Panel plants glue thin stone-plastic face sheets onto particle-board cores. By hand this takes four people, and a long sheet folds or lands askew. The plants need a board-flipping gantry laminator line. It takes each glued sheet, turns it over onto a core, presses the two together and stacks the panels. Some orders want the face underneath, so sheets must also be able to go across unturned.

The plant's glue spreader hands over sheets at 850 mm height, glue side up, and nothing may touch the glue. Cores arrive in stacks, and the top board often sticks to the next. Crews change every shift and settings go wrong, so a gantry that runs to the end of its travel at full speed must stop without damage. People need an emergency stop where they feed sheets, clear the press, take off panels and work the controls. The site fences the line.

The maker is a steel-fabrication and machine-building shop. Its mill can't take the line's longest members in one set-up. Its lathe takes work up to about 700 mm long, and its grinder takes only metal.

| Item | Target or limit |
|---|---|
| Lines a year | 120 |
| Boards | 1,000–1,300 mm wide, 2,000–3,000 mm long |
| Core | 18 mm, up to 46 kg |
| Face sheet | 1–3 mm, up to 19.5 kg |
| Finished panel | up to 65 kg |
| Core stack | up to 2 t |
| Top rate | 4 panels a minute |
| Sheet to core, at the edges | within 2 mm |
| Space, all axes moving | 17 m long, 7.5 m wide, 5 m high |
| Mass without boards | 6 t |
| Supply | 380 V, 50 Hz, three-phase, 11.9 kW; air at 6–8 bar |
| Hall | dusty, 5–40 °C |

---

**What the glue decides**

The glue is on top, so the sheet can only be held from below. That rules out a gantry gripper with a turning wrist, which would grip the wet face. Another way is to lay the core on the sheet and turn the whole panel. A 65 kg panel, centred 0.91 m from a hinge, needs 65 × 9.81 × 0.91 = 580 N m. The sheet alone needs 174 N m, so I turn the sheet.

Two roller lanes run side by side, their middles 950 mm either side of a hinge. A comb of suction arms rises between the right lane's rollers and swings the sheet onto the core in the left lane. The hinge lies at 860.5 mm, halfway between the roller tops and the top of a 21 mm panel, so a 3 mm sheet lands flat.

For unturned sheets, five pairs of belts rise 25 mm between the rollers and carry the sheet across to a side stop. The core is then laid on it.

**Fitting the stations into the hall**

The core stack stands beside the lanes. In line with them, a 3 m board would stretch the 14.6 m line to 17.6 m.

One gantry for both loading and stacking is too slow. Loading takes 7.1 s of pure motion there and back, and the 4.64 m between stations adds 9.9 s, against a 15 s cycle. So there are two gantries, which share one long portal. The 5 m height leaves room for one-piece masts.

**Getting the sheet past the beam**

The loader's beam crosses above the comb, its underside 1,591 mm over the hinge. Risers of 296 mm put it there. Without them, a 1,300 mm sheet would hit it.

The fences slide up to 80 mm toward the hinge for wide boards. A 1,300 mm sheet then ends 1,560 mm out and clears the beam by 31 mm. With the fence left at its 1,220 mm setting, the sheet would reach 1,640 mm and strike. So the comb swings only once the right lane's pushers have come in to 1,560 mm.

**The comb**

Six arms of 40 × 60 × 4 aluminium tube pass through 120 mm gaps between rollers. Their 80 mm cups have 20 mm either side. The side rails drop from 240 to 120 mm high here. A full-height rail would end at 730 mm, in the arms' way.

Each arm weighs on the hinge with 2.6 kg of tube at 0.585 m, a 6.8 kg steel crank at 0.14 m and 0.5 kg of cups at 0.87 m: 28 N m, or about 170 N m for six. With the sheet, that makes about 345 N m when level, at both ends of the swing, and about 355 N m at worst, some 15° after the start. A 1.5 kW brake motor through an 80:1 worm gearbox gives 550 N m at 105°/s. Steel tubes of the same section would add 170 N m and use up nearly all the reserve.

The gearbox rides on the 50 mm shaft. Only its torque reaches the stand, at 1,000 N m / 0.25 m = 4 kN peak.

Twelve cups of 170 N hold a sheet of 191 N. Each arm has its own ejector, so the arm that a 2,000 mm sheet doesn't cover can stay off.

**Squaring sheet and core**

In each lane, two air pushers of 295 N draw the board against two fence posts, and a stop holds its far edge. A 46 kg core sliding at a friction of 0.4 resists with 180 N. The fence feet slide under their screws, to bring sheet and core into register.

**The gantries**

Each carriage runs on size 25 rails, driven by a servo and a 60 mm pinion on a rack. Travel has 1,000 N at 0.94 m/s.

The loader's mast and gripper weigh an estimated 168 kg. With a 46 kg core, the lift holds 2.1 kN of its rated 2.25 kN. That is little reserve on an estimated weight, so mast and gripper have to be weighed before release, and nothing may be added to this gripper.

The loader's beam is 200 × 250 × 6 tube over 5.7 m. With about 275 kg at mid-span it sags 1.0 mm. Hollow sections in the lanes, portals and beams help to keep to the mass limit.

At full speed the loader carries ½ × 331 kg × 0.94² = 146 J, rotors included (masses estimated). If the drive keeps pushing with 3 kN over some 52 mm, that adds 156 J. The 80 × 80 mm buffers take 500 J. Steel seats and strikers meet their whole faces.

**Gripping boards**

Particle board leaks air, so the loader has foam grippers with check valves. At one corner, an air cylinder tilts a separate pad by 5°, which lifts the edge of a 1,220 mm board by 26 mm while a nozzle blows underneath. That peels a stuck board off.

Turned panels have their smooth face on top, so the stacker uses twelve plain cups: 2,040 N for 638 N of weight. Unturned ones offer the cups bare particle board, which leaks. A bought 2 t scissor table brings the core stack's top back up to 660 mm as boards leave it.

**Pressing on the move**

A platen press would need 390 kN for only 0.1 MPa over 3.9 m², and would stop the flow. Two driven, rubber-covered rolls press while the panel runs. They are 260 mm in diameter and 1,400 mm long, and reach 40 mm past the widest panel on one side and 60 mm on the other. Under 5 kN, the 220 × 10 tube bends about 0.02 mm. Gap screws hold the empty upper roll 0.5 mm below the panel's top and are reset for other thicknesses.

**Making 120 a year**

Frames are sawn tube and laser-cut plate, MIG-welded, with drilling jigs for the repeated holes. Guide rails need level seats, so strips are welded to the beams and then milled. They are butted lengths of at most 1.8 m, and the beam is moved along the mill for each.

The rolls are too long for the lathe, and the grinder takes no rubber. Their covers are therefore vulcanised to size in a mould that holds each core by its own journals.

The cross belts run on polyethylene strips. From 20 to 40 °C, the outermost screw's place moves 935 mm × 0.0002 × 20 = 3.7 mm. The middle screw fixes the strip, and slots give the others 4 mm either way.

Rollers, bearings, gearmotors, servos, rails, racks, cylinders and ejectors are bought. Against dust, the bearings are sealed and the guide blocks have wipers. The racks lie open, so a brush on either side of each pinion sweeps the teeth before they mesh.

**Cables, air and stopping**

Cable chains feed each carriage and mast. Floor conduits run from the cabinet to the lanes, comb and press. A valve manifold sits on each lane's front member.

Eight emergency stops sit on the cabinet door, both press hoods, both ends of infeed and outfeed, and the long portal's last post, beside the finished stack. They cut the supply of both valve manifolds and the table's lowering valve at once, and the drives' power after a 0.5 s ramp-down. Brakes hold the masts and comb, and check valves keep the vacuum on smooth faces. Bare board leaks, so the gantry ejectors suck on without current. If the air fails, such a board could still drop (change 1).

**Assembly and service**

1. Anchor the lanes; fit shafts, drives, belt frame and rollers.
2. Lower the comb onto shimmed pedestals.
3. Set the press and roller tables.
4. Erect the portals and beams, then the carriages, masts and grippers.
5. Set the scissor table and the cabinet, wire the line, test the stops and teach the positions.

Rollers lift out after two end screws. Their round belts are cut and welded in place.

**Check against the brief**

- Volume, 120 a year: not shown; the shop hours for each line have to be counted.
- Board sizes: to be tested at 3,000 mm. The sheet trails 880 mm beyond the last arm's middle and 860 mm beyond the first cross belt, and may whip or sag. If it does, comb and belts must reach further back. The fences and pushers suit all widths.
- Stuck top boards: missed on the shortest cores. A 2,000 mm core ends 17 mm short of the peeling pad, and a core covers the whole pad only from about 2,150 mm (change 3). On a 1,000 mm wide core, the loader must also grip 215 mm nearer the long portal for the pad to lie on the edge, and on a 1,300 mm wide one 80 mm farther from it, or the nozzle strikes the board; its travel allows both. To be tested on longer cores.
- Loads: met for the sheet. The cups hold a turned panel, but the stacker's lift carries it only if mast and cup frame stay under 2,250 / 9.81 − 65 = 164 kg; they are to be weighed. The loader's lift holds the core at 93% of its rated force by estimate, but the foam grippers' hold on leaky board is to be tested. Unturned panels are to be tested, as their upper side leaks air. The table takes 2 t, but a stack must stay under about 1 m for boards to pass over it, so small cores can't make up 2 t. Whether their stacks can come split is still to be asked of the buyer.
- Rate: to be tested. Running in 4,120 mm takes 9.4 s, the swing there and back 3.5 s, and pushing a 1,000 mm sheet home 1.7 s. One after another, they would leave 0.4 s of 15, too little for suction and ramps. So the right lane starts on the next sheet as the comb passes upright, when the last sheet no longer hangs over the lane. That overlaps the comb's last 2.6 s and leaves 3.0 s. A sensor holds the sheet 0.7 m short of the comb until the comb is parked.
- Register within 2 mm: to be tested, above all with 1 mm sheets, which the comb lets go 2 mm above the core.
- Space: met; 14.6 m long, about 6.6 m wide over the grippers at their ends of travel, 4.4 m high with the loader's mast up.
- Mass: not shown. The estimate is 5.6 t before cables and hoses, for which 0.4 t is left; these have to be added up and the line weighed.
- Supply: to be measured. Motors rated at 11.4 kW and a 0.5 kW control supply make 11.9 kW before losses, but they don't all run at full load together. The cylinders are sized for 6 bar; air consumption isn't counted.
- Hall: to be tested. The strips have room to grow if fitted near 20 °C, but the cabinet's heat in a hall of 40 °C isn't worked out. The racks still gather dust between the brushes' passes.
- Full-speed overrun: to be tested. The loader's travel buffers take about 300 J of their 500 J by calculation, and the stacker's, with the same carriage and drive, about as much. The masts' buffers, which also meet the weight and up to 5 kN from the drive, must be worked out before release. A gripper that runs down over a stack or over rollers meets them before its buffer. Only a sensor under the mast's foot slows it, and a carried board blocks its view (change 2).
- Emergency stops: met at the infeed, the press, the take-off and the controls. From the outer side of the finished stack, those on the outfeed are almost 2 m away across the panels. The one on the portal's post hangs on that side, 315 mm beyond the stack's end and 1.5 m from its middle.

Also unsettled: nip, comb and gantries are open, so safety depends on the site's fence and its gate switch. The buyer has yet to confirm that switch, and it must be wired into the stop circuit. The gap screws may carry part of the press force, so the pressure on the glue has to be tested. The parked comb's cranks clear the low rail by only about 5 mm, which 1° of overrun uses up, so the brake's stopping angle has to be worked out.

**Next**

The model that follows lacks these changes; all three hold up its release.

1. Feed the gantry ejectors from an air tank behind a check valve, sized by a leak test. The tank runs empty in the end, so nobody may go under a board that still hangs.
2. Let the lift drives run down more slowly and push no harder than friction asks, and work out whether a gripper, laden or empty, then stops unharmed on a stack or on rollers. The loader's sprung stems can't see to that alone, as the peeling pad's rigid hinge lies only 11 mm above the board.
3. Move the peeling pad to the far cross bar, where cores of every length end alike, and check that it clears the short portal.

design.py (build123d, millimetres) builds the pieces and their assembly, and ends with product, the parts list, where each made piece names the folder of its shop programs. Part 1 of 7:

FILE: design.py
"""Board flipping gantry laminator line: two roller lanes with cross belts, a 180 degree suction comb, a roll press, a loading and a stacking gantry."""

import math
from contextlib import contextmanager
from types import SimpleNamespace as Sizes

from build123d import *


# The line. X runs across it from the flip hinge, Y along the flow from the face of the first legs.
LANE = 950  # hinge to the middle of either lane
PASS_Z = 850  # top of the rollers
STATION_Y = 4130  # middle of the loading and flipping station
STACKER_Y = 8770  # middle of the stacking station
STACK_X = -3045
BOARD_W, BOARD_L = 1220, 2440
WIDEST = 1300  # boards are 1000 to 1300 wide and 2000 to 3000 long; their far edge has the same place at every length
CORE_T, SHEET_T = 18, 3
FRAME_TUBE = (80, 80, 4)  # hollow sections are (width, height, wall)
FLOOR_PLATE_T = 16
VENT_D = 7
LEAD_IN = 0.5
SLIP = 0.08  # hubs on h9 bright bar as it is sold are bored E9
KEY_HOLE_D = 15  # lets an M8 screw and its key through the far wall of a tube
SLEEVE_D, SLEEVE_WALL, SLEEVE_L, SLEEVE_HOLE = 16, 1.5, 76.5, 16.5
BOLT_SLEEVE_WALL, SLEEVE_WASHER = 2.5, (10.5, 20, 2)

# ISO coarse threads: pitch, clearance hole, and the heads and nuts as (across, high)
PITCH = {4: 0.7, 5: 0.8, 6: 1, 8: 1.25, 10: 1.5, 12: 1.75, 14: 2, 16: 2}
CLEAR = {4: 4.5, 5: 5.5, 6: 6.6, 8: 9, 10: 11, 12: 13.5, 16: 17.5}
CAP_HEAD = {4: (7, 4), 5: (8.5, 5), 6: (10, 6), 8: (13, 8), 10: (16, 10), 12: (18, 12)}
HEX_HEAD = {8: (13, 5.3), 10: (16, 6.4), 12: (18, 7.5), 14: (21, 8.8), 16: (24, 10)}
NUT = {8: (13, 6.8), 10: (16, 8.4), 12: (18, 10.8), 16: (24, 14.8)}
SOCKET = {4: 3, 5: 4, 6: 5, 8: 6, 10: 8, 12: 10}
SUNK_HEAD = 2.24  # ISO 10642, in diameters
RIVET_NUT = {5: (7, 9), 10: (13, 16)}  # hole, and length as set
G14_D, G14_PITCH = 13.16, 1.337  # ISO 228 G1/4
G12_D = 20.96  # ISO 228 G1/2

STEEL, ALUMINIUM, PROFILE = "mild steel S235", "aluminium 6061-T6", "aluminium 6063-T6"
GREY, BLUE, BLACK, CREAM, NAVY = "#b4bac6 paint", "#1f8fd8 paint", "#26282c paint", "#cfc6ae paint", "#1c2233 paint"
BEND_RATIO = 1.5

# Slotted aluminium profile, 40 series with slots of 8: half a slot and half a void, from the slot's middle
PROFILE_W, PROFILE_WALL = 40, 3.5
SLOT_FLANK = [(20, 4.2), (16.5, 4.2), (16.5, 10), (14, 10), (9, 5)]
VOID_FLANK = [(6, 7), (12.5, 13.5), (16.5, 13.5)]

# Bought units that several machines share, to their catalogue sizes
UCP205 = Sizes(bore=25, height=36.5, length=140, width=38, foot=15, body=27, bolts=105, hole=12, rim=34, ends=(-14, 22), grub=6, grub_z=17.5)
UCP210 = Sizes(bore=50, height=57.2, length=206, width=60, foot=21, body=38, bolts=159, hole=19, rim=63, ends=(-19, 33), grub=10, grub_z=26)
KEY_W, KEY_H, KEY_L, KEY_FLOOR, KEYWAY_TOP = 14, 9, 56, 19.5, 28.8  # DIN 6885 on a shaft of 50
WORM_110 = Sizes(offset=110, reach=120, width=144, middle=100, neck=160, flange=200, circle=165, screw=10, sleeve=70, bore=50, keyway=(KEY_W, KEYWAY_TOP), motor=(176, 340))
WORM_50 = Sizes(offset=-50, reach=56, width=80, middle=50, neck=95, flange=104, circle=85, screw=8, sleeve=40, bore=25, keyway=(8, 15.8), motor=(130, 215))
CYLINDER_H, CYLINDER_STROKE, CYLINDER_PORTS = 106, 25, (14, 72)
CYLINDER_FEET, CYLINDER_TOP = 45, 22  # screws from the middle
CYLINDER_OFF = 60  # axis from the wall that carries it
SHELF_ANGLE, SHELF_L = (100, 10), 160
SHELF_SCREWS = ((-50, 50), 70)
STEM_SLEEVE, STEM_NIPPLE, STEM_HOLE, CUP_D, CUP_H = 96, 12, 12.5, 80, 30
EJECTOR_SCREWS, EJECTOR_PORTS, EJECTOR_H = 78, (-45, -20), 69
BUFFER_D, BUFFER_L = 40, 30
SENSOR_L, LONG_SENSOR_L, SENSOR_PITCH = 47, 70, 1  # IEC 60947-5-2, M12 x 1
SWITCH_PLATE, SWITCH_OFF, BOX_SCREWS = (170, 40, 8), 115, 44  # carries a sensor or box that far from its welded edge
STOP_BOX, JUNCTION_BOX, JUNCTION_EARS = (70, 70, 52), (140, 240, 100), 132

# Roller lanes; x counts from the lane's middle. Both are alike, with the drive on the left
BED_Z = 490  # top of the cross members
LEG_X = 652
LEG_YS = (40, 1740, 2660, STATION_Y, 5390)
LEG_FOOT, LEG_ANCHOR = (96, 150), 72
TUBE_CAP_T = 3
SIDE_RAIL_X = 650  # inner faces
TALL_RAIL, LOW_RAIL = (240, (20, 60, 100, 140, 180, 220)), (120, (20, 60, 100))  # height and slots
TALL_RAIL_ENDS, LOW_RAIL_ENDS = (-230, LEG_YS[2]), (LEG_YS[2], 5540)
RAIL_LUG, RAIL_LUG_SCREWS = (64, 6, 78), ((-18, 18), 60)
RAIL_POST, RAIL_POST_L, RAIL_POST_SCREWS = (56, 6), 195, (60, 180)
COMB_T, COMB_BAND, COMB_TOOTH = 5, 36, 44
NEAR_COMB_SCREWS, FAR_COMB_SCREWS = (130, 900, 1670, 2440), (2810, 3690, 4570, 5450)
ROLLER_D, ROLLER_WALL, AXLE_D = 60, 2, 15
ROLLER_Z = PASS_Z - ROLLER_D / 2
NEAR_PITCH, FAR_PITCH = 230, 180
NEAR_ROLLERS = [20 + NEAR_PITCH * k for k in range(12)]
FAR_ROLLERS = [STATION_Y + FAR_PITCH * (k - 7.5) for k in range(16)]
ROLLER_GROUPS = {  # the line shaft drives the first of each, and each roller the next; fingers and arms pass between two groups
    "left lane": (2, 2, 2, 2, 2, 3, 3, 2, 3, 3, 2, 2),
    "right lane": (2, 2, 2, 2, 2, 5, 2, 2, 2, 2, 2, 3),
}
AXLE_HALF, ROLLER_PLAY = SIDE_RAIL_X - COMB_T, 5
BAR_UNDER = 0.03  # h9 bright bar runs this much under its size; the play is drawn in the bearings
BEARING_6202 = Sizes(bore=15, parting=21.4, outside=35, width=11)
HEAD_L, HEAD_R, BEARING_CAP = 90, ROLLER_D / 2 - 0.3, 3  # the grooved head stays under the boards
GROOVE_R, GROOVES = 24.5, (72, 40)  # from the head's end: the first lies over the line shaft
CORD_D, CORD_BITE = 5, 0.2  # the belts lie 0.7 under the boards
LINE_SHAFT_X, LINE_SHAFT_Z = ROLLER_PLAY - AXLE_HALF + GROOVES[0], BED_Z + UCP205.height
LINE_SHAFT_ENDS, LINE_BEARING_OFF = (-15, 5440), 12
SPOOL_HALF, SPOOL_HUB_D, SPOOL_HUB_L = 10, 44, 16
CHAIN_PITCH, SPROCKET_TEETH, CHAIN_RUN, CHAIN_Y = 12.7, 16, 22, 135  # 08B-1
GEARMOTOR_H, GEARMOTOR_FEET, MOTOR_PLATE = 85, ((-55, 55), (-10, 90)), (170, 140, 12)
CHAIN_TAKE_UP = 14

# Cross belts
BELT_YS = [NEAR_ROLLERS[k] + NEAR_PITCH / 2 for k in (1, 3, 5, 7, 9)]
BELT_SHAFT_X, BELT_SHAFT_Z, BELT_SHAFT_D, BELT_SHAFT_ENDS = -170, 800, 25, (-150, 2260)
LEFT_BELT, RIGHT_BELT = 1470, 1990  # between the pulleys
PULLEY_D, PULLEY_W, IDLER_HUB_L, BELT_W, BELT_T = 70, 36, 43, 30, 3
BELT_PROFILE, BELT_BEAM_GAP = (60, (30,)), 45
WEAR_STRIP_T, WEAR_STRIP_SINK, WEAR_STRIP_END = 4, 10, 15  # thickness, countersink, and the first screw from the end
WEAR_STRIP_HOLE = 4.8  # ISO 273 coarse
WEAR_STRIP_SLOT = 8  # a screw's way along its slot
BELT_SCREWS = (70, 110, 150)  # from either pulley
BEARING_6005 = Sizes(bore=25, parting=32, outside=47, width=12)
BELT_SEAT = BEARING_6005.outside - 0.02  # N7
CHEEK_L, CHEEK_H, CHEEK_T = 170, 68, BEARING_6005.width
BELT_SIDE = (CHEEK_T + PROFILE_W) / 2
STAY_D, STAYS, BELT_GEARBOX_Y, GEARBOX_PLATE_T = 25, ((-45, 45), -66), -50, 8
LIFT_TUBE, LIFT_BAR_X, LIFT_CROSS_L, LIFT_BAR_OVER = (80, 40, 3), 420, 1260, 90
SHELF_Z = BED_Z + TALL_RAIL[1][3] - SHELF_SCREWS[1]
LIFT_FRAME_Z = SHELF_Z + SHELF_ANGLE[1] + CYLINDER_H
BELT_LUG, BELT_LUG_SCREWS = (60, 8, 62), (-16, 16)
VALVES_X, VALVES_SCREWS, FILTER_OFF, FILTER_SCREWS = 290, 85, 72, (32, (140, 175))
INLET_ELBOW = Sizes(d=26, reach=20, drop=35)
EYE_SCREWS, CROSSING_EYE_Z, JUNCTION_X, JUNCTION_Z = 20, BED_Z - 40, LEG_X + 30, 250  # board sensors and junction box

# Side stop, where the cross belts end: a board that lies against it runs on between the fence and the open pushers
SIDE_STOP_ENDS, SIDE_STOP_Z = (240, 2640), 885  # 2 over the raised belts
SIDE_STOP_YS = [290 + 700 * k for k in range(4)]  # its posts
SIDE_STOP_POST, SIDE_STOP_SLOTS, SIDE_STOP_LEDGE = (60, 8), TALL_RAIL[1][-2:], 20

# Side aligner: the upright on the left lane's near pusher
UPRIGHT_TUBE, UPRIGHT_H, UPRIGHT_FOOT_W = (50, 50, 4), 222, 60
ALIGNER_PAD, ALIGNER_PAD_SCREWS, ALIGNER_PAD_SINK = (95, 50, 25), (14, 42), 12  # its screws lie under the boards
EDGE_SENSOR, EDGE_SENSOR_AT, EDGE_SENSOR_SCREWS, SENSOR_PLATE_T = (60, 65, 25), (40, 144), (15, 22), 4  # counted from the upright's foot
LEFT_PUSHERS_IN = 90  # while the sheet is laid, they wait 30 from the core

# Side pushers and end stops, under the rollers of the flipping station
ALIGNER_Z, ALIGNER_BAR, ALIGNER_LUG_T, ALIGNER_SCREWS, ALIGNER_FEET = 720, (60, 20), 6, (-17, 17), 22
FENCE_D, FENCE_H, FINGER_X = 30, 128, 730  # 1340 to 990 between fence and fingers
FENCE_FOOT, FENCE_SCREWS = (44, 12), (45, 95)  # width and thickness; screws from the post
FENCE_SET = (-5, WIDEST - BOARD_W)  # toward the hinge by what a board is over 1220: every sheet swings within R 1560, 31 under the loader's beam
PUSHER_Y, PUSHER_ENDS, PUSHER_H, PUSHER_STROKE = 4 * FAR_PITCH, (80, 630), 52, 350
PUSHER_CAP, PUSHER_SLIDE, SLIDE_SCREWS = 40, 120, (40, 13)
STOPPER_Y, STOPPER_H, STOPPER_STROKE = STATION_Y + (BOARD_L + FENCE_D) / 2, 75, 30
ALIGNER_TAPS = [y + s for y in (STATION_Y - PUSHER_Y, STATION_Y + PUSHER_Y, STOPPER_Y) for s in ALIGNER_SCREWS]

# Flip comb. It is drawn lying level under the right lane, with z counted from the hinge
HINGE_Z = PASS_Z + (CORE_T + SHEET_T) / 2  # so that the turned sheet lands flat on the core
FLIP_POSE, FLIP_PARKED = 133, -2  # degrees from level; parked, the cups lie 14 or more under the rollers' tops
ARM_YS = [2 * FAR_PITCH * (k - 2.5) for k in range(6)]
ARM_TUBE, ARM_ENDS, ARM_TOP = (40, 60, 4), (-100, 1270), -170
ARM_MIDDLE, ARM_SCREWS = ARM_TOP - ARM_TUBE[1] / 2, (-50, 120, 290, 460)
ARM_CUPS = (520, 1210)
SHORT_STEM = PASS_Z - HINGE_Z - ARM_TOP - CUP_H
STEM_STUD, STEM_PORT = 18, (24, 0, -16)
CRANK = [(-110, -235), (560, -235), (560, -160), (140, -100), (70, 65), (-70, 65), (-110, 10)]
CRANK_T = 8
HUB_D, HUB_FLANGE_D, HUB_FLANGE_T, HUB_L, HUB_SPIGOT_D, HUB_CIRCLE = 78, 120, 15, 52, 70, 100
HUB_SCREW_Z, HUB_CHAMFER = 34, 1
FLIP_SHAFT_HALF, FLIP_GEARBOX_Y = 945, 60
FLIP_KEY_YS = [FLIP_GEARBOX_Y - WORM_110.middle, *ARM_YS]
FLIP_BEARING_YS = [2 * FAR_PITCH * k for k in (-2, -1, 1, 2)]
FLIP_BASE, FLIP_ANCHORS = (320, 1680), ((-125, 125), (-790, -110, 790))
PEDESTAL_TUBE, PEDESTAL_TOP = (100, 60, 5), (220, 76, 20)
SHIM_T = 2
PEDESTAL_H = HINGE_Z - UCP210.height - SHIM_T - PEDESTAL_TOP[2]
STAND_Y, STAND_W, STAND_T, STAND_TOP = 80, 200, 15, -110
TORQUE_ARM = Sizes(reach=250, head=76, tip=35, thickness=15)
TORQUE_BUSH = Sizes(bore=12.2, sleeve=20, outside=32, length=22)
TORQUE_SEAT = TORQUE_BUSH.outside - 0.04
ARM_EJECTOR, ARM_EJECTOR_AT, ARM_EJECTOR_SCREWS, FITTING_L = (120, 50, 38), (120, -138), 45, 12  # behind the crank
FLIP_SENSOR = (80, -145)  # sees a crank while the comb is clear of the left lane
DROOP, DROOP_FROM = 38, ARM_YS[-1] + 40  # the ends of the raised sheet hang down beyond the outer cups

# Roll press at the end of the left lane; x and y count from the middle of the nip
PRESS_X, PRESS_Y = -900, 5950  # the rolls span 200 to 1600 from the hinge, the widest panel 260 to 1560
ROLL_D, ROLL_L, ROLL_TUBE_D, ROLL_WALL, ROLL_DISC_T, ROLL_DISC_IN = 260, 1400, 220, 10, 25, 12
ROLL_HUB, ROLL_COLLAR, ROLL_SHRINK = (110, 42), (70, 15), 0.08  # diameter and length, outside and inside the disc
ROLL_CORD_D, ROLL_GROOVE_R, ROLL_GROOVE_Z = 8, 48, 28
NIP = CORE_T + SHEET_T
LOWER_ROLL_Z, UPPER_ROLL_Z = PASS_Z - ROLL_D / 2, PASS_Z + NIP + ROLL_D / 2
UCF210 = Sizes(bore=50, side=143, bolts=111, hole=16, foot=18, hub=112, height=40, rim=63, ends=(3, 55), grub=10, grub_z=48)
PRESS_SIDE_X, PRESS_SIDE_T, PRESS_HALF, PRESS_H = 920, 15, 290, 1230  # inner faces
PRESS_FOOT, PRESS_ANCHORS = (160, 640), ((-50, 50), (-200, 200))
TIE_D, TIES = 40, ((-190, 190), (200, 520))
YOKE_Z, YOKE_HALF = 1150, 905
FLANGE_WASHER = (15, 28, 2.5)  # ISO 7089 M14
HANGER_X, HANGER_T, HANGER_W = 790, 15, 170
PRESS_STROKE, PRESS_RESERVE = 50, 16  # the cylinders' stroke and what is left of it on this panel: gaps of 5 to 55
PRESS_BITE = 0.5  # the gap screws stop the empty roll this far under the panel's top
GAP_BLOCK, GAP_BLOCK_Z = (150, 40), 870  # length and side of its square bar, and its top
PRESS_SHELF_Z = YOKE_Z - PRESS_RESERVE - (CYLINDER_H + PRESS_STROKE - CYLINDER_STROKE) - SHELF_ANGLE[1]
HOOD_T, HOOD_X, HOOD_DEEP, HOOD_ENDS = 2, 1005, 190, (60, 1270)
HOOD_LOW_SCREW, HOOD_WINDOW = 200, (400, 700, (-40, 545))
HOOD_PAD, HOOD_PAD_Z, HOOD_PAD_SCREWS = (100, 80, 12), 1170, (30, 25)
HOOD_SHOULDER = [(0, 0), (70, 0), (70, 6), (6, 80), (0, 80)]
PRESS_STOP_Z = 1180  # an emergency stop on either hood
GUARD_DEEP, GUARD_HALF, GUARD_ENDS = 160, 280, (120, 1080)
TORQUE_PLATE_T, TORQUE_GAP, TORQUE_BOLTS = 10, 12, ((-60, 60), 160)
HOOD_PATH, GUARD_PATH = ([(-deep, -half), (0, -half), (0, half), (-deep, half)] for deep, half in ((HOOD_DEEP, PRESS_HALF + HOOD_T), (GUARD_DEEP, GUARD_HALF)))

# Roller tables: sheets are pushed over the idle infeed, and a motor roller drives the outfeed; y counts from the end that faces the line
TABLE_L, TABLE_HALF = 3620, 700  # between the side beams
INFEED_Y, OUTFEED_Y = -270, STACKER_Y + BOARD_L / 2 + BUFFER_L - TABLE_L  # the second stands behind the press
TABLE_BEAM, TABLE_TUBE = (50, 100, 3), (50, 50, 3)
TABLE_TOP = PASS_Z - 4
TABLE_LEGS, TABLE_TIES = (35, 1435, 2835), (175, 480)
TABLE_PITCH, MOTOR_ROLLER = 320, 5
TABLE_ROLLERS = [TABLE_L / 2 + TABLE_PITCH * (k - 5.5) for k in range(12)]
MOTOR_ROLLER_GAP = 15  # for its cable
SIDE_GUIDE, SIDE_GUIDE_L, SIDE_GUIDE_X = (6, 40), 1190, 704  # its face lies 26 inside the open fingers
SIDE_GUIDE_YS = [20 + 1195 * k for k in range(3)]
SKID_T, SKID_TOP, SKID_NOTCH, SKID_XS = 3, PASS_Z - 3, 70, (-510, -170, 170, 510)
END_STOP, END_STOP_Z, END_BUFFERS = (16, 80), 852, (350, 871)

# Portals
POST_TUBE = (200, 200, 5)
PORTAL_H = 2120
PORTAL_X = -3770  # the long portal that both gantries share
LONG_PORTAL_YS = (2620, 5950, 10520)
SHORT_PORTAL = 1670  # between the posts
CAP_T = 5
PORTAL_FOOT, PORTAL_ANCHORS = 300, 125
GUSSET = [(0, -15), (15, 0), (320, 0), (320, -20), (20, -260), (0, -260)]
GUSSET_T, GUSSET_X = 8, 80
FLANGE_W, FLANGE_L, FLANGE_T, SADDLE_T = 270, 340, 16, 20
FLANGE_BOLTS = ((-70, 0, 70), (-140, 140))
RISER_TUBE, RISER_L = (250, 200, 6), 260
RISER_H = FLANGE_T + RISER_L + SADDLE_T

# Beams; x counts from the long portal
BEAM_TUBE = (200, 250, 6)
LOADER_SPAN, STACKER_SPAN = 5700, 3840
BEAM_OVER = 125
BEAM_RAILS = 90  # above and below the middle
RAIL_INSETS = {LOADER_SPAN: 150, STACKER_SPAN: 210}  # rails and racks run on past the travel, for the buffers' stroke
STOP_INSETS = {"loader": (90, 90), "stacker": (155, 245)}  # faces of the left and the right stop block
RACK_STRIP_W, RAIL_STRIP_W, STRIP_T = 70, 30, 15
STRIP_STOCK, STRIP_RIB = 20, (14, 3)  # the bar as it is welded on, and the shoulder that is left for the master rail
RACK_STRIPS = {"loader": ("rack", "middle", "end"), "stacker": ("rack", "end")}  # the lengths of a beam's upper strip
RAIL_STRIPS = {"loader": 3, "stacker": 3}  # and how many its lower one has
RAIL_W, RAIL_H, RAIL_PITCH = 23, 22, 60  # size 25 profile rail
GUIDE_H, GUIDE_SCREWS, GUIDE_TAP = 40, 17.5, 8
SCREW_SEAT = 13  # heads of the rail and rack screws, above the strip
MODULE, PINION_TEETH, RACK_TEETH, RACK_W = 2, 30, 100, 24
PRESSURE_ANGLE, BACKLASH = 20, 0.1
TOOTH = math.pi * MODULE
RACK_L = RACK_TEETH * TOOTH
RACK_SCREWS = [RACK_L * k / 8 for k in (-3, -1, 1, 3)]
RACK_SCREW_OFF = 13  # behind the pitch line
RACK_OFF = 48  # pitch line from the rail beside it
PINION_R = MODULE * PINION_TEETH / 2
LOADER_RACKS = [190 + RACK_L * (k + 0.5) for k in range(8)]
STACKER_RACKS = [STACKER_SPAN - RAIL_INSETS[STACKER_SPAN] - RACK_L * (k + 0.5) for k in range(5)]
STOP_W, STOP_H, STOP_T = 40, 85, 100  # for a run into the buffer at full speed
GANTRY_BUFFER = Sizes(d=80, length=80, stud=12, stud_l=35)
BUFFER_PLATE_T = 10  # the seat behind a buffer and the striker that meets it
STOP_REACH = GANTRY_BUFFER.length + 2 * BUFFER_PLATE_T  # from a stop block to the carriage plate, as the buffer is touched
FLAG_W, FLAG_L, FLAG_Z = 20, 80, -45  # seen over the last 80 at either end of an axis, which stops from full speed in 60
TRAY_SECTION, TRAY_L, TRAY_SCREWS = (100, 25, 3), 1550, (-600, 0, 600)  # behind the beam
TRAY_ARM_W, TRAY_ARM_T, TRAY_OFF = 40, 6, 165  # its bracket, and the tray's middle from the beam's back
TRAY_ARM_PATH = [(-80, 0), (0, 0), (0, TRAY_OFF + TRAY_SECTION[0] / 2)]
TRAY_POST_D, TRAY_POST_H = 30, 48
CHAIN_ANCHOR = -735  # from the tray's middle
CHAIN_W, CHAIN_H, CHAIN_SCREWS, CHAIN_FLOOR = 80, 40, 15, 4
CHAIN_OFF = CHAIN_FLOOR + CHAIN_H / 2  # its middle from the face that carries it
CHAIN_R, CHAIN_FALL, CHAIN_SAG = 75, 25, (400, 222, 4)  # a travel chain's bend and its slope into it; ahead of that, distance, height and slope
CHAIN_BENDS = {"loader": 3610, "stacker": 2870}  # where that bend lies

# Carriages; x and y count from the mast's axis, z from the beam's middle. The stacker's is the loader's, turned over
MAST_TUBE, MAST_LENGTHS = (200, 100, 4), {"loader": 2500, "stacker": 2560}
CARRIAGE_T = 15
CARRIAGE_FRONT = MAST_TUBE[1] / 2 + STRIP_T + GUIDE_H
CARRIAGE_BACK = CARRIAGE_FRONT + CARRIAGE_T
BEAM_FACE = CARRIAGE_BACK + GUIDE_H + STRIP_T
BEAM_Y = BEAM_FACE + BEAM_TUBE[0] / 2
BUFFER_OFF = STRIP_T + GUIDE_H + CARRIAGE_T / 2
CARRIAGE_LEFT, CARRIAGE_RIGHT, CARRIAGE_HALF = -240, 195, 210
EAR_LEFT, EAR_TOP = 65, 355
STRIKER_SCREWS, STRIKER_SINK = 25, 14
TRAVEL_BLOCKS, LIFT_BLOCKS, MAST_RAILS = 130, 160, 45
TRAVEL_PINION = (-170, BEAM_RAILS - RACK_OFF - PINION_R)
LIFT_PINION = (MAST_RAILS + RACK_OFF + PINION_R, 290)
GEARBOX_SPIGOT, GEARBOX_CIRCLE, GEARBOX_SHAFT, GEARBOX_L = 60, 76, 22, 115
SERVO_W, TRAVEL_SERVO_L, LIFT_SERVO_L = 110, 185, 210
PINION_GAP = 2  # between its end face and the rack's strip
PINION_FACE = CARRIAGE_T + GUIDE_H - RACK_W - PINION_GAP  # from the gearbox's flange
PINION_HUB_D, PINION_HUB_L, PINION_KEY_W, PINION_KEY_TOP = 46, 14, 6, 13.5
BRUSH_OFF, BRUSH_SCREWS, BRUSH_FOOT = 45, (-16, 0), 4  # a rack brush stands that far to either side of each pinion's axis
TRAVEL_SENSOR, LIFT_SENSOR = (165, FLAG_Z), (0, 0)
LIFT_LEAD_X = -78  # the lift sensor's lead runs down the plate's back, beside the upper buffer
FRONT_W, FRONT_H, FRONT_T, FRONT_R = 700, 420, 3, 55
FRONT_MIDDLE, FRONT_WINDOW = (-70, -35), (120, 165)
STANDOFF_D, STANDOFF_L = 20, 180
STANDOFFS = ((-215, 175), (-180, 145))
BRACKET_PATH, BRACKET_T, BRACKET_W = [(-195, 0), (0, 0), (0, 165)], 5, 50
BRACKET_SCREWS, BRACKET_REACH = (-180, -150), 120
LIFT_BRACKET, TRAVEL_BRACKET = (330, 200), (-120, 300)  # where their bends lie
TRAY_Y = BEAM_FACE + BEAM_TUBE[0] + TRAY_OFF  # the travel chain passes behind the lift motor
TALL_BRACKET_T, TALL_BRACKET_SCREWS, TALL_BRACKET_REACH = 8, (-140, -110), TRAY_Y - CARRIAGE_BACK
TALL_BRACKET_PATH = [(-155, 0), (0, 0), (0, TALL_BRACKET_REACH + 45)]
MOTOR_CONDUIT_D, MOTOR_CONDUIT = 40, (-240, 345)  # x and z of its arch

# Masts; z counts from the foot
LIFT_ENDS = {"loader": (665, 1965), "stacker": (585, 1965)}  # the carriage's middle at either end of the stroke; the loader's gripper stops a buffer's stroke short of the girder
MAST_RAIL_ENDS = (315, 2235)
MAST_RACKS = [450 + RACK_L * (k + 0.5) for k in range(3)]
MAST_STRIP_TOP = 2340
MAST_FOOT, MAST_FOOT_BOLTS = (300, 190, 12), 70
MAST_EYE_Y = 80  # a sensor under the foot slows the mast as it nears a board
LOADER_FOOT_Z, STACKER_FOOT_Z, STACKER_X = 1090, 1370, -2595
CARRY_Z = 1600  # the foot's height while the carriage travels

# Cup frames
GRIP_PROFILE = (80, (20, 60))
SPINE_X, SPINE_L = 125, 1700
CROSS_BAR_L, CROSS_BAR_YS = 1380, (-800, 0, 800)
STEM_XS = (-450, -170, 170, 450)  # all cups lie on a board of 1000
LONG_STEM, EJECTOR_Y = 178, -400
FOAM_BAR_L, FOAM_BAR_W, FOAM_BAR_H, FOAM_T, FOAM_COVER = 1180, 130, 60, 20, 15
FRONT_BAR_ENDS, FRONT_STEM_XS, FRONT_BAR_PORT = (-FOAM_BAR_L / 2, 280), STEM_XS[:3], 60  # it leaves room for the edge lifter
FOAM_PITCH, FOAM_PORT_Z, FOAM_BAR_PORT = 100, 25, 560
SLIM_BAR_L, STACKER_STEM, STACKER_SLEEVE = 1560, 60, 56  # the stacker's frame is of square profile
MAST_CHAIN_Z = 1620  # where the cable chain is fixed to the mast
STACKER_BEAM_Z = PORTAL_H + SADDLE_T + FLANGE_T + BEAM_TUBE[1] / 2
LOADER_TRAYS, STACKER_TRAYS = (3490, 5045), (3180,)

# Edge lifter, at the right end of the loader's front row: its pad tilts by 5 degrees and peels the top board's corner off the stack. Places are x and z from the mast's foot
EDGE_PAD_ENDS, EDGE_PAD_H, EDGE_PAD_SCREWS, EDGE_PAD_PORT = (380, 590), 100, ((405, 565), (-40, 40)), 400
LIFTER_PIVOT, LIFTER_TRUNNION = (330, -395), (700, -85)  # the lever's boss clears the board with the foam squeezed to half
LIFTER_SLOPE, LIFTER_REACH, LIFTER_STROKE = 30, 215, 10  # degrees, and from trunnion to rod eye
LIFTER_BORE, LIFTER_W, LIFTER_CAP, LIFTER_CAPS = 40, 54, 32, (0, 105, 210)
TRUNNION_D, TRUNNION_SPAN, LIFTER_BUSH_D = 16, 63, 18  # ISO 15552 MT4 of size 40, in ISO 3547 bushes
LIFTER_PLATE_T, LIFTER_GAP = 10, TRUNNION_SPAN + 1
LIFTER_CHEEK = [(310, -415), (350, -415), (350, -220), (630, -220), (735, -115), (735, -55), (310, -55)]
LIFTER_BOLTS = ((340, 0), (340, 1), (550, 1), (665, 0))  # x, and which slot of the cross bar
LEVER_LEG, LEVER_RIB, LEVER_ARM, LEVER_ROOT_X, LEVER_HUB_D = 40, 24, 32, 580, 28
ROCKER_T, NOZZLE_AT = 8, (625, -110)  # the nozzle's x and y: it blows under the lifted corner
NOZZLE_CLEAR, NOZZLE_SLOPE = 9, 50  # its tip over the board's underside while the foam is unsqueezed, and its jet's fall in degrees
CLEVIS_W, CLEVIS_PIN, CLEVIS_L = 25, 12, 48
LEVER_BORE, LEVER_EYE_D = TRUNNION_D + SLIP, CLEVIS_PIN + SLIP
LIFTER_VALVE, LIFTER_VALVE_AT, LIFTER_VALVE_SCREWS = (80, 26, 22), (470, -85), 20

# Lift platform, a bought low scissor table
DECK_W, DECK_L, DECK_Z, DECK_T, DECK_SKIRT = 1350, 2500, 96, 8, 54
SCISSOR_RUN, SCISSOR_LOW, SCISSOR_HIGH, SCISSOR_DEEP = 2200, 35, 61, 54  # pins, as it lies shut
INNER_ARM_X, OUTER_ARM_X, SCISSOR_W, SCISSOR_PIN = 440, 481, 40, 30
OUTER_LUG_X = OUTER_ARM_X + SCISSOR_W + 41.5
SCISSOR_SWING = 21.5  # degrees, for a lift of 800
TRIP_BAR, TRIP_TRAVEL = (20, 12), 8
BASE_ANCHORS, PUMP_GLAND = ((-720, 720), (-700, 700)), (140, -975, 60)
STACK_STOP, STACK_STOPS = (16, 80, 150), 350  # two at the stack's left side and two at its far end

# The boards that the line works on
STACK_TOP = LOADER_FOOT_Z - MAST_FOOT[2] - 2 * GRIP_PROFILE[0] - LONG_STEM - FOAM_BAR_H - FOAM_T
PALLET_H, FINISHED_TOP = 120, 480
FEED_X, FEED_Y = LANE + 40, 1230  # the leading edge of the sheets that wait
FEED_RUN, OUT_RUN = STATION_Y - FEED_Y + BOARD_L / 2, STACKER_Y - STATION_Y
LOADER_UP, LOADER_DOWN = CARRY_Z - LOADER_FOOT_Z, PASS_Z + CORE_T - STACK_TOP
STACKER_UP, STACKER_DOWN = CARRY_Z - STACKER_FOOT_Z, PASS_Z + NIP + CUP_H + STACKER_STEM + 2 * PROFILE_W + MAST_FOOT[2] - STACKER_FOOT_Z
FETCHED = Vector(STACKER_X + LANE, 0, -STACKER_DOWN)  # the panel on the outfeed, seen from the stacker that comes for it

# Control cabinet
CABINET_X, CABINET_Y = -3200, 1420
CABINET_HALF, CABINET_DEEP, CABINET_H, CABINET_T, CABINET_LIP = 350, 350, 1600, 2, 40
DOOR_HALF, DOOR_DEEP, DOOR_ENDS, DOOR_GAP = 333, 20, (155, 1540), 3
SEAL_W, SEAL_HALF, SEAL_BITE, SILL_LAP = 15, 327, 0.3, 18
KICK_CROSS, KICK_PITCH = (128, 5), 100  # the lattice in the kick panel
FAN_T, FILTER_W, FILTER_H = 38, 150, 24
ISOLATOR_AT, ISOLATOR_W, ISOLATOR_DEEP, ISOLATOR_SCREWS = (-CABINET_HALF, 220, 1000), 64, 60, 24
SHELL_PATH = [(CABINET_HALF - CABINET_LIP, 0), (CABINET_HALF, 0), (CABINET_HALF, CABINET_DEEP), (-CABINET_HALF, CABINET_DEEP), (-CABINET_HALF, 0), (CABINET_LIP - CABINET_HALF, 0)]
DOOR_PATH, FASCIA_PATH = ([(-half, back), (-half, -DOOR_DEEP), (half, -DOOR_DEEP), (half, back)] for half, back in ((DOOR_HALF, -0.5), (CABINET_HALF - 5, 0)))
HINGE_D, HINGE_HALF, HINGE_PIN, HINGE_ZS = 12, 30, 7, (350, 1360)
HINGE_AT = (-DOOR_HALF - HINGE_D / 2, -HINGE_D / 2)
LATCH_AT = (270, -DOOR_DEEP, 900)
SCREEN_Z, SCREEN, SCREEN_CUT, SCREEN_SCREWS = 1375, (210, 140), (180, 112), (98, 62)
BUTTON_XS, BUTTON_ZS, BUTTON_HOLE = (-110, 0, 110), (1235, 1180), 22.5  # IEC 60947-5-1, size 22
GLAND_YS, GLAND_ZS, GLAND_D = (70, 130, 190, 250), (60, 130), 32
TRUNK_YS, TRUNK_Z, TRUNK_D = (110, 230), 220, 63
FAN_AT, FAN_SCREWS, FAN_SLOTS, INLET_Z = (175, 1400), 52.5, (80, 6, 12, 8), 420  # slots: length, width, pitch, count
PANEL_W, PANEL_ENDS, PANEL_T, PANEL_POSTS = 600, (200, 1520), 4, ((-285, 285), (230, 860, 1490))
PANEL_Y = CABINET_DEEP - CABINET_T - TRAY_POST_H - PANEL_T
DUCT_L, DUCT_ZS, DUCT_SCREWS = 470, (420, 640, 890, 1190, 1500), 200
DEVICES = {  # width, height and depth, then its places on the panel
    "Servo drive": ((70, 170, 170), (-195, -65, 65, 195), 1370),
    "Inverter": ((80, 160, 140), (-210, -105, 0, 105, 210), 1060),
    "Controller": ((285, 90, 85), (-125,), 790),
    "Safety relay": ((45, 100, 115), (60,), 790),
    "Power supply": ((125, 100, 115), (175,), 790),
    "Main breaker": ((75, 110, 80), (-215,), 545),
    "Contactor": ((55, 85, 95), (-135, -70, -5), 545),
    "Motor breaker": ((45, 90, 80), (60, 115), 545),
    "Branch breaker": ((54, 90, 80), (170, 228), 545),
    "Terminal row": ((440, 45, 45), (0,), 320),
}
DEVICE_EAR = 8
CABINET_LUGS = (-200, 200)  # anchored behind it
SHELL_EARTH, DOOR_EARTH = (-170, 200, CABINET_T), (-250, CABINET_T - DOOR_DEEP, 1100)

# Cables, conduits and air tubes
CABLE_D, SIGNAL_D, WIRE_D, CONDUIT_D, TRUNK_CONDUIT_D, AIR_D = 10, 5, 3, 26, 54, 8  # but for earth, fan and coil wires, each holds all the cores of its unit
BUNDLE_Y, FLOOR_RUN_X = 1500, -165  # where the conduits lie on the floor, and the junction box's leads between the lanes
RISER_X, UNDER_ROW = 275, 255  # where the cabinet's cables pass beside the ducts and under the terminals
LIFT_CHAIN_LEGS, STRAND_D = 1530, 14  # both legs of a lift chain together
CHAIN_BUNDLE_D = CHAIN_H - 2 * STRAND_D  # the leads that a chain carries, drawn as one
VALVES = ("belt lift", "pushers", "end stop", "press lift")  # from left to right on either manifold; the pushers have the 5/3 valve, and stand free of force in its middle position
ARM_TUBES_Y = 44  # beside the arm, within the gap between two rollers
HANGING = {  # conduits that hang under the left lane's front member
    "left lane": [(-1520, 60, 390), (-1330, 20, 220), (-1000, -20, 380), (-1000, -100, 480)],
    "cross belts": [(-1490, 90, 390), (-1300, 50, 260), (-1000, 50, 390), (-600, 30, 350), (-400, -40, 250), (40, -100, 380)],
    "right lane": [(-1460, 120, 390), (-1100, 80, 350), (-770, 80, 170), (-560, -20, 400), (-250, -20, 400), (0, -20, 290), (250, -20, 420), (850, -20, 390)],
    "valves": [(-1430, 150, 390), (-1000, 110, 360), (-600, 110, 300), (-400, 110, 200), (-400, 110, 450)],
}
TIE_XS, TIE_LOOP = (-960, -540), [(40, 493), (86, 493), (130, 360), (125, 260), (60, 260), (-40, 380), (-6, 493), (35, 493)]  # cable ties round that member and the conduits
AIR_BLUE, EARTH_GREEN, CHAIN_BLACK = "#1d5fd0 plastic", "#7fa82e plastic", "#2f3136 plastic"


# ======== Pieces

X, Y, Z = Vector(1, 0, 0), Vector(0, 1, 0), Vector(0, 0, 1)
ORIGIN = (0, 0, 0)
BOTH = (-1, 1)
ON = (Align.CENTER, Align.CENTER, Align.MIN)
UNDER = (Align.CENTER, Align.CENTER, Align.MAX)
PIECES = {}


def made(material=STEEL, finish=GREY):
    """Enters the piece of a make_ function in the parts list."""
    def enter(function):
        folder = function.__name__.removeprefix("make_")
        PIECES[folder.replace("_", " ").capitalize()] = {"folder": folder, "material": material, "finish": finish}
        return function
    return enter


def bought(name, material, finish, grams, **more):
    """The same for a piece that is bought."""
    def enter(function):
        piece = function.__name__.removeprefix("make_").replace("_", " ").capitalize()
        PIECES[piece] = {"bought": name, "material": material, "finish": finish, "grams": grams, **more}
        return function
    return enter


def threads(d, points, way, length, male=False, pitch=None):
    return [{"male": male, "d": d, "pitch": pitch or PITCH[d], "from": list(p), "to": list(Vector(p) + way * length)} for p in points]


def at(point, z=Z, x=None):
    return Plane(Vector(point), x_dir=x, z_dir=z).location


def grid(xs, ys, zs):
    """All points with these coordinates; each is one number or several."""
    xs, ys, zs = ([v] if isinstance(v, (int, float)) else v for v in (xs, ys, zs))
    return [(x, y, z) for x in xs for y in ys for z in zs]


def pair(half, middle=0):
    return [middle - half, middle + half]


def row(first, pitch, count):
    return [first + pitch * k for k in range(count)]


def on_circle(diameter, middle=0):
    """Either coordinate of four holes at 45 degrees on a bolt circle."""
    return pair(diameter / 2 * math.cos(math.pi / 4), middle)


def hollow_section(width, height, wall):
    with BuildSketch() as section:
        RectangleRounded(width, height, 2 * wall)
        RectangleRounded(width - 2 * wall, height - 2 * wall, wall, mode=Mode.SUBTRACT)
    return section.sketch


def outline(points):
    """A polygon that faces +z whichever way its corners run."""
    turning = sum(a[0] * b[1] - a[1] * b[0] for a, b in zip(points, [*points[1:], points[0]]))
    with BuildSketch() as polygon:
        Polygon(*(points if turning > 0 else points[::-1]), align=None)
    return polygon.sketch


def spin(points):
    """Revolves a half section of (radius, z) about z."""
    revolve(Plane.XZ * outline(points), axis=Axis.Z)


def block(xs, ys, zs, mode=Mode.ADD):
    with Locations((min(xs), min(ys), min(zs))):
        Box(*(abs(b - a) for a, b in (xs, ys, zs)), align=Align.MIN, mode=mode)


def rods(d, points, way, length, mode=Mode.ADD):
    with Locations(*[at(p, way) for p in points]):
        Cylinder(d / 2, length, align=ON, mode=mode)


def holes(d, points, way, depth):
    rods(d, points, way, depth, Mode.SUBTRACT)


def blind_taps(d, points, way, depth):
    """Threads of that depth, in core holes that go three pitches further and end in the drill's point."""
    core, deep = d - PITCH[d], depth + 3 * PITCH[d]
    holes(d, points, way, depth)
    holes(core, points, way, deep)
    with Locations(*[at(Vector(p) + way * deep, way) for p in points]):
        Cone(core / 2, 0, 0.3 * core, align=ON, mode=Mode.SUBTRACT)


def hexagon(across, z0, z1, mode=Mode.ADD):
    with BuildSketch() as flats:
        RegularPolygon(across / 2, 6, major_radius=False)
    extrude(Plane.XY.offset(z0) * flats.sketch, amount=z1 - z0, mode=mode)


def folded_section(path, thickness):
    """Sheet whose outside follows the path, turning left at right angles; the inner radius is 1.5 thicknesses."""
    outer = [Vector(p) for p in path]
    inward = [Z.cross((b - a).normalized()) * thickness for a, b in zip(outer, outer[1:])]
    inner = [p + before + after for p, before, after in zip(outer, [Vector(), *inward], [*inward, Vector()])]
    with BuildSketch() as section:
        with BuildLine():
            FilletPolyline(*outer, radius=(BEND_RATIO + 1) * thickness)
            FilletPolyline(*inner, radius=BEND_RATIO * thickness)
            Line(outer[0], inner[0])
            Line(outer[-1], inner[-1])
        make_face()
    return section.sketch


def slot_profile(height, slots):
    """Outline and voids of a slotted aluminium profile that stands on 0, with a slot in both sides at each height given."""
    half, inside = PROFILE_W / 2, PROFILE_W / 2 - PROFILE_WALL
    slot = [(a, -b) for a, b in SLOT_FLANK] + SLOT_FLANK[::-1]
    side = [(half, 0), *[(a, z + b) for z in slots for a, b in slot], (half, height)]
    floors = [[(inside, PROFILE_WALL)], *[[(a, z + b) for a, b in VOID_FLANK] for z in slots]]
    roofs = [*[[(a, z - b) for a, b in VOID_FLANK[::-1]] for z in slots], [(inside, height - PROFILE_WALL)]]
    whole = [right + [(-a, b) for a, b in right[::-1]] for right in (side, *(f + r for f, r in zip(floors, roofs)))]
    return whole[0], whole[1:]


def slot_section(height, slots):
    rim, voids = slot_profile(height, slots)
    with BuildSketch() as section:
        Polygon(*rim, align=None)
        for void in voids:
            Polygon(*void, align=None, mode=Mode.SUBTRACT)
    return section.sketch


def square_profile():
    """Outline of the square profile about its middle, with a slot in each face."""
    half = PROFILE_W / 2
    face = [(a, -b) for a, b in SLOT_FLANK] + SLOT_FLANK[::-1] + [(half, half)]
    return [(a * c - b * s, a * s + b * c) for c, s in ((1, 0), (0, 1), (-1, 0), (0, -1)) for a, b in face]


def length_of(section, plane, ends):
    """A length of a section, between two places along the plane's normal."""
    extrude(plane.offset(ends[0]) * section, amount=ends[1] - ends[0], dir=plane.z_dir)


def end_plate(section, thickness, vent=True):
    """The plate that closes a hollow section."""
    with BuildPart() as plate:
        with BuildSketch():
            RectangleRounded(section[0], section[1], 2 * section[2])
            if vent:
                Circle(VENT_D / 2, mode=Mode.SUBTRACT)
        extrude(amount=thickness)
    return plate.part


def tapped_bar(d, length, thread, depth):
    """Round bar on z with a thread in each end."""
    with BuildPart() as bar:
        Cylinder(d / 2, length, align=ON)
        blind_taps(thread, [ORIGIN], Z, depth)
        blind_taps(thread, [(0, 0, length)], -Z, depth)
    return bar.part


# ---- Standard parts

def make_cap_screw(d, length):
    across, high = CAP_HEAD[d]
    with BuildPart() as screw:
        Cylinder(across / 2, high, align=ON)
        Cylinder(d / 2, length, align=UNDER)
        hexagon(SOCKET[d], high / 2, high, Mode.SUBTRACT)
    return screw.part


def make_countersunk_screw(d, length):
    with BuildPart() as screw:
        spin([(0, 0), (SUNK_HEAD * d / 2, 0), (d / 2, (1 - SUNK_HEAD) * d / 2), (d / 2, -length), (0, -length)])
        hexagon(0.625 * d, -d / 2, 0, Mode.SUBTRACT)
    return screw.part


def make_bolt(d, length):
    across, high = HEX_HEAD[d]
    with BuildPart() as bolt:
        hexagon(across, 0, high)
        Cylinder(d / 2, length, align=UNDER)
    return bolt.part


def make_set_screw(d, length):
    with BuildPart() as screw:
        Cylinder(d / 2, length, align=UNDER)
        hexagon(d / 2, -d / 2, 0, Mode.SUBTRACT)
    return screw.part


def make_lock_nut(d):
    across, high = NUT[d]
    with BuildPart() as nut:
        hexagon(across, 0, high)
        Cylinder(0.45 * across, high + 0.3 * d, align=ON)
        holes(d, [ORIGIN], Z, 2 * high)
    return nut.part


def make_jam_nut():
    with BuildPart() as nut:
        hexagon(NUT[16][0], 0, NUT[16][1])
        holes(16, [ORIGIN], Z, NUT[16][1])
    return nut.part


def make_sleeve_washer():
    return ring(*SLEEVE_WASHER)

PIECES.update({"Jam nut": {"bought": "ISO4032 M16"}, "Sleeve washer": {"bought": "ISO7089 M10"}})


def make_rivet_nut(d):  # without its sunk head and the fold behind the wall
    hole, length = RIVET_NUT[d]
    with BuildPart() as nut:
        Cylinder(hole / 2, length, align=UNDER)
        holes(1.1 * d, [ORIGIN], -Z, length - d)
        holes(d, [ORIGIN], -Z, length)
    return nut.part


@bought("earth stud M6 x 16 for welding, with ring lug, toothed lock washer and nut", "steel", "steel", 9)
def make_earth_stud():
    with BuildPart() as stud:
        Cylinder(3, 16, align=ON)
        Cylinder(6, 5, align=ON)
        hexagon(10, 5, 10)
        rods(5.5, [(5, 0, 4)], X, 13)  # the lug's barrel
    return stud.part


@bought("wedge anchor M16 x 125 with nut and washer", "steel", "zinc steel", 115)
def make_floor_anchor():  # only what stands above the concrete
    with BuildPart() as anchor:
        rods(16, [(0, 0, -FLOOR_PLATE_T)], Z, FLOOR_PLATE_T + 26)
        Cylinder(15, 3, align=ON)
        hexagon(NUT[16][0], 3, 3 + NUT[16][1])
    return anchor.part


def ring(bore, outside, width):
    with BuildPart() as race:
        Cylinder(outside / 2, width, align=ON)
        holes(bore, [ORIGIN], Z, width)
    return race.part


@made(finish="zinc steel")
def make_crush_sleeve():
    """Stands inside a hollow bar, so that a through bolt clamps solid metal."""
    return ring(SLEEVE_D - 2 * SLEEVE_WALL, SLEEVE_D, SLEEVE_L)


@made("structural steel S355", "zinc steel")
def make_bolt_sleeve():
    """The same for an M10 bolt: 25 kN of preload on 106 mm2."""
    return ring(SLEEVE_D - 2 * BOLT_SLEEVE_WALL, SLEEVE_D, SLEEVE_L)


def pillow_housing(size):
    """The shaft lies on z, the foot below it along -y."""
    with BuildPart() as housing:
        block(pair(size.length / 2), (-size.height, size.foot - size.height), pair(size.width / 2))
        fillet(housing.edges().filter_by(Axis.Y), size.width / 4)
        hub = size.height - 2
        with BuildSketch():
            Circle(hub)
            Rectangle(2 * hub, hub, align=(Align.CENTER, Align.MAX))
        extrude(amount=size.body / 2, both=True)
        rods(6, [ORIGIN], Y, hub + 8)  # grease nipple
        holes(size.rim + 0.1, [(0, 0, -size.width)], Z, 2 * size.width)
        holes(size.hole, grid(pair(size.bolts / 2), -size.height, 0), Y, size.foot)
    return housing.part


def bearing_insert(size):
    """The inner ring of a housed bearing, with its grub screw's hole toward +y in the long end."""
    with BuildPart() as insert:
        rods(size.rim, [(0, 0, size.ends[0])], Z, size.ends[1] - size.ends[0])
        holes(size.bore, [(0, 0, size.ends[0])], Z, size.ends[1] - size.ends[0])
        holes(size.grub, [(0, 0, size.grub_z)], Y, size.rim)
    return insert.part


def grub_thread(size):
    return threads(size.grub, [(0, size.rim / 2, size.grub_z)], -Y, (size.rim - size.bore) / 2)


@bought("UCP205 housed bearing, sealed", "cast iron", BLACK, 715)
def make_small_pillow_block():
    return pillow_housing(UCP205)


@bought("UCP205 housed bearing, sealed", "bearing steel 100Cr6", "bright steel", 86, threads=grub_thread(UCP205))
def make_small_pillow_ring():
    return bearing_insert(UCP205)


@bought("UCP210 housed bearing, sealed", "cast iron", "#2c4f86 paint", 2450)
def make_large_pillow_block():
    return pillow_housing(UCP210)


@bought("UCP210 housed bearing, sealed", "bearing steel 100Cr6", "bright steel", 351, threads=grub_thread(UCP210))
def make_large_pillow_ring():
    return bearing_insert(UCP210)


@bought("DIN 6885 key 14 x 9 x 56, round ends", "steel C45", "steel", 52)
def make_shaft_key():
    with BuildPart() as key:
        with BuildSketch():
            SlotOverall(KEY_L, KEY_W)
        extrude(amount=KEY_H)
    return key.part


def key_seats(xs):
    """DIN 6885 seats in the top of a 50 shaft that lies on x."""
    with BuildSketch() as seats:
        with Locations(*[(x, 0) for x in xs]):
            SlotOverall(KEY_L, KEY_W)
    extrude(Plane.XY.offset(KEY_FLOOR) * seats.sketch, amount=KEY_H, mode=Mode.SUBTRACT)


def induction_motor(d, length, place):
    """A finned motor with fan cowl that runs along -z of the place, its terminal box toward +x."""
    with BuildPart() as motor:
        with BuildSketch(Plane(place).offset(-0.1 * length)):
            Circle(0.44 * d)
            with PolarLocations(0.45 * d, 20):
                Rectangle(0.1 * d, 3)
        extrude(amount=-0.55 * length)
        with Locations(place * Pos(0, 0, -0.65 * length)):
            Cylinder(d / 2, 0.32 * length, align=UNDER)
        with Locations(place * Pos(0, 0, -length)):
            Cone(0.44 * d, d / 2, 0.03 * length, align=ON)
        with BuildSketch(Plane(place).offset(-length)):  # air grille
            with PolarLocations(0.26 * d, 12):
                Rectangle(0.22 * d, 0.04 * d)
        extrude(amount=3, mode=Mode.SUBTRACT)
        with Locations(place):
            Cylinder(0.46 * d, 0.1 * length, align=UNDER)
        with Locations(place * Pos(0.58 * d, 0, -0.38 * length)):
            Box(0.36 * d, 0.6 * d, 0.6 * d)
    return motor.part


def worm_case(size):
    """The output lies on z with its flange at z = 0; the worm runs along y, beside it."""
    way = math.copysign(1, size.offset)
    with BuildPart() as case:
        block((-way * size.reach, size.offset + way * size.reach / 2), pair(size.reach), pair(size.width / 2, -size.middle))
        fillet(case.edges().filter_by(Axis.Z), size.reach / 3)
        Cylinder(size.flange / 2, size.middle + size.width / 2 + 4, align=UNDER)
        rods(0.8 * size.width, [(size.offset, size.reach + 3, -size.middle)], -Y, size.reach + 3 + size.neck)
        holes(size.sleeve + 0.2, [ORIGIN], -Z, 3 * size.middle)
        holes(size.sleeve + 20.2, [(0, 0, 15.1 - size.middle)], -Z, 30.2)  # room of the wheel's hub
        holes(size.screw, grid(on_circle(size.circle), on_circle(size.circle), 0), -Z, 2.5 * size.screw)
        corners = grid((-way * 0.75 * size.reach, size.offset + way * size.reach / 4), pair(0.75 * size.reach), -size.middle - size.width / 2)
        holes(size.screw + 0.5, corners, Z, 10)  # spare foot holes
    return case.part


def worm_sleeve(size):
    """The hollow output shaft, its keyway toward +x."""
    with BuildPart() as sleeve:
        rods(size.sleeve, [(0, 0, size.width / 2 + 4 - size.middle)], -Z, size.width + 8)
        rods(size.sleeve + 20, [(0, 0, 15 - size.middle)], -Z, 30)
        holes(size.bore, [ORIGIN], -Z, 3 * size.middle)
        block((0, size.keyway[1]), pair(size.keyway[0] / 2), (0, -3 * size.middle), Mode.SUBTRACT)
    return sleeve.part


def worm_threads(size):
    return threads(size.screw, grid(on_circle(size.circle), on_circle(size.circle), 0), -Z, 2.5 * size.screw)


def worm_input(size):
    return at((size.offset, -size.neck, -size.middle), Y, -X)


def worm_motor(size):
    return induction_motor(*size.motor, worm_input(size))


LARGE_WORM = "worm gearbox size 110, 80:1, hollow shaft bored 50, with brake motor 1.5 kW 380 V 3.7 A 1400 rpm and encoder"


@bought(LARGE_WORM, "cast iron", "#1747a6 paint", 32000, threads=worm_threads(WORM_110))
def make_large_worm_gearbox():
    return worm_case(WORM_110)


@bought(LARGE_WORM, "steel C45", "steel", 2800)
def make_large_worm_output():
    return worm_sleeve(WORM_110)


@bought(LARGE_WORM, "aluminium", "#23283a paint", 21000)
def make_brake_motor():
    return worm_motor(WORM_110)


GUIDED, PRESS_GUIDED = (f"guided air cylinder 63 x {stroke} with flow controls and reed switches, 1870 N at 6 bar" for stroke in (CYLINDER_STROKE, PRESS_STROKE))
CYLINDER_THREADS = threads(10, grid(0, pair(CYLINDER_FEET), 0), Z, 20)


def ram_top(stroke):
    return CYLINDER_H + stroke - CYLINDER_STROKE


def guided_body(stroke):
    with BuildPart() as body:
        Box(78, 162, ram_top(stroke) - 18, align=ON)
        chamfer(body.edges().filter_by(Axis.Z), 4)
        holes(63, [(0, 0, 20)], Z, 20 + stroke)
        holes(20.1, grid(0, (-60, 0, 60), 24), Z, ram_top(stroke))
        holes(10, grid(0, pair(CYLINDER_FEET), 0), Z, 20)
        rods(14, grid(0, -81, CYLINDER_PORTS), -Y, 3)  # air ports
    return body.part


def guided_ram(stroke):
    top = ram_top(stroke)
    with BuildPart() as ram:
        block(pair(35), pair(75), (top - 14, top))
        rods(20, grid(0, (-60, 0, 60), 26), Z, top - 40)
        rods(62.9, [(0, 0, 20)], Z, 20)
        holes(8, grid(0, pair(CYLINDER_TOP), top), -Z, 14)
    return ram.part


def ram_threads(stroke):
    return threads(8, grid(0, pair(CYLINDER_TOP), ram_top(stroke)), -Z, 14)


@bought(GUIDED, "aluminium", "aluminium", 2700, threads=CYLINDER_THREADS)
def make_cylinder_body():
    return guided_body(CYLINDER_STROKE)


@bought(GUIDED, "steel", "bright steel", 1700, threads=ram_threads(CYLINDER_STROKE))
def make_cylinder_ram():
    return guided_ram(CYLINDER_STROKE)


@bought(PRESS_GUIDED, "aluminium", "aluminium", 3300, threads=CYLINDER_THREADS)
def make_press_cylinder_body():
    return guided_body(PRESS_STROKE)


@bought(PRESS_GUIDED, "steel", "bright steel", 1900, threads=ram_threads(PRESS_STROKE))
def make_press_cylinder_ram():
    return guided_ram(PRESS_STROKE)


def angle_section(leg, wall):
    return outline([(0, 0), (leg, 0), (leg, wall), (wall, wall), (wall, leg), (0, leg)])


@made()
def make_cylinder_shelf():
    leg, wall = SHELF_ANGLE
    with BuildPart() as shelf:
        length_of(angle_section(leg, wall), Plane.ZX, pair(SHELF_L / 2))
        holes(CLEAR[8], grid(0, *SHELF_SCREWS), X, wall)
        holes(CLEAR[10], grid(CYLINDER_OFF, pair(CYLINDER_FEET), 0), Z, wall)
    return shelf.part


def sprung_end(drop, top):
    """The half section of a level compensator's spring and G1/4 end."""
    coils = [p for z in range(top, 18 - round(drop), -10) for p in ((6, z), (8.5, z), (8.5, z - 3), (6, z - 3))]
    return [*coils, (6, 8 - drop), (10, 8 - drop), (10, -drop), (G14_D / 2, -drop), (G14_D / 2, -drop - 9), (0, -drop - 9)]


def spring_stem(drop, sleeve):
    """A level compensator: its M12 sleeve goes up through a bar, its sprung end hangs below."""
    top = sleeve + STEM_NIPPLE
    with BuildPart() as stem:
        spin([(0, top), (4.5, top), (4.5, sleeve), (6, sleeve), *sprung_end(drop, -12)])
        hexagon(22, -8, 0)
        holes(5, [(0, 0, top)], -Z, top + drop + 9)
    return stem.part


def cup_thread(drop):
    return threads(G14_D, [(0, 0, -drop)], -Z, 9, True, G14_PITCH)


def stem_threads(drop, sleeve):
    return threads(12, [ORIGIN], Z, sleeve, True) + cup_thread(drop)


def suction_cup(d):
    with BuildPart() as cup:
        spin([(G14_D / 2, 0), (12, 0), (12, -15), (0.36 * d, 9 - CUP_H), (d / 2, 1 - CUP_H), (d / 2, -CUP_H), (d / 2 - 3, -CUP_H), (0.3 * d, 5 - CUP_H), (3, 5 - CUP_H), (3, -12), (G14_D / 2, -12)])
    return cup.part


CUP_PORT = threads(G14_D, [ORIGIN], -Z, 12, pitch=G14_PITCH)


@bought("multi-stage vacuum ejector that sucks on without current, with 24 V valves, check valve, filter and vacuum switch", "aluminium", "aluminium", 900)
def make_vacuum_ejector():
    with BuildPart() as ejector:
        Box(2 * EJECTOR_SCREWS + 24, 56, 5, align=ON)
        Box(130, 56, 55, align=ON)
        rods(34, [(40, 0, 55)], Z, 45)  # silencer
        rods(14, grid(EJECTOR_PORTS, 0, 0), Z, EJECTOR_H)  # air and vacuum fittings
        holes(CLEAR[8], grid(pair(EJECTOR_SCREWS), 0, 0), Z, 5)
    return ejector.part


def barrel_sensor(length):
    """An M12 barrel that looks along -z, with its lock nut and socket behind."""
    with BuildPart() as sensor:
        Cylinder(6, length, align=UNDER)
        hexagon(17, 0, 4)
        Cylinder(5, 14, align=ON)
    return sensor.part


@bought("inductive proximity sensor M12, range 4, 24 V PNP", "brass", "nickel", 30, threads=threads(12, [ORIGIN], -Z, SENSOR_L, True, SENSOR_PITCH))
def make_home_sensor():
    return barrel_sensor(SENSOR_L)


@bought("inductive proximity sensor M12, long, range 4, 24 V PNP", "brass", "nickel", 40, threads=threads(12, [ORIGIN], -Z, LONG_SENSOR_L, True, SENSOR_PITCH))
def make_flip_sensor():
    return barrel_sensor(LONG_SENSOR_L)


@made()
def make_switch_plate():
    length, width, thickness = SWITCH_PLATE
    with BuildPart() as plate:
        block((0, length), pair(width / 2), (-thickness, 0))
        fillet(plate.edges().filter_by(Axis.Z).group_by(Axis.X)[-1], 8)
        holes(5, grid(pair(EYE_SCREWS, SWITCH_OFF) + pair(BOX_SCREWS, SWITCH_OFF), 0, 0), -Z, thickness)
    return plate.part
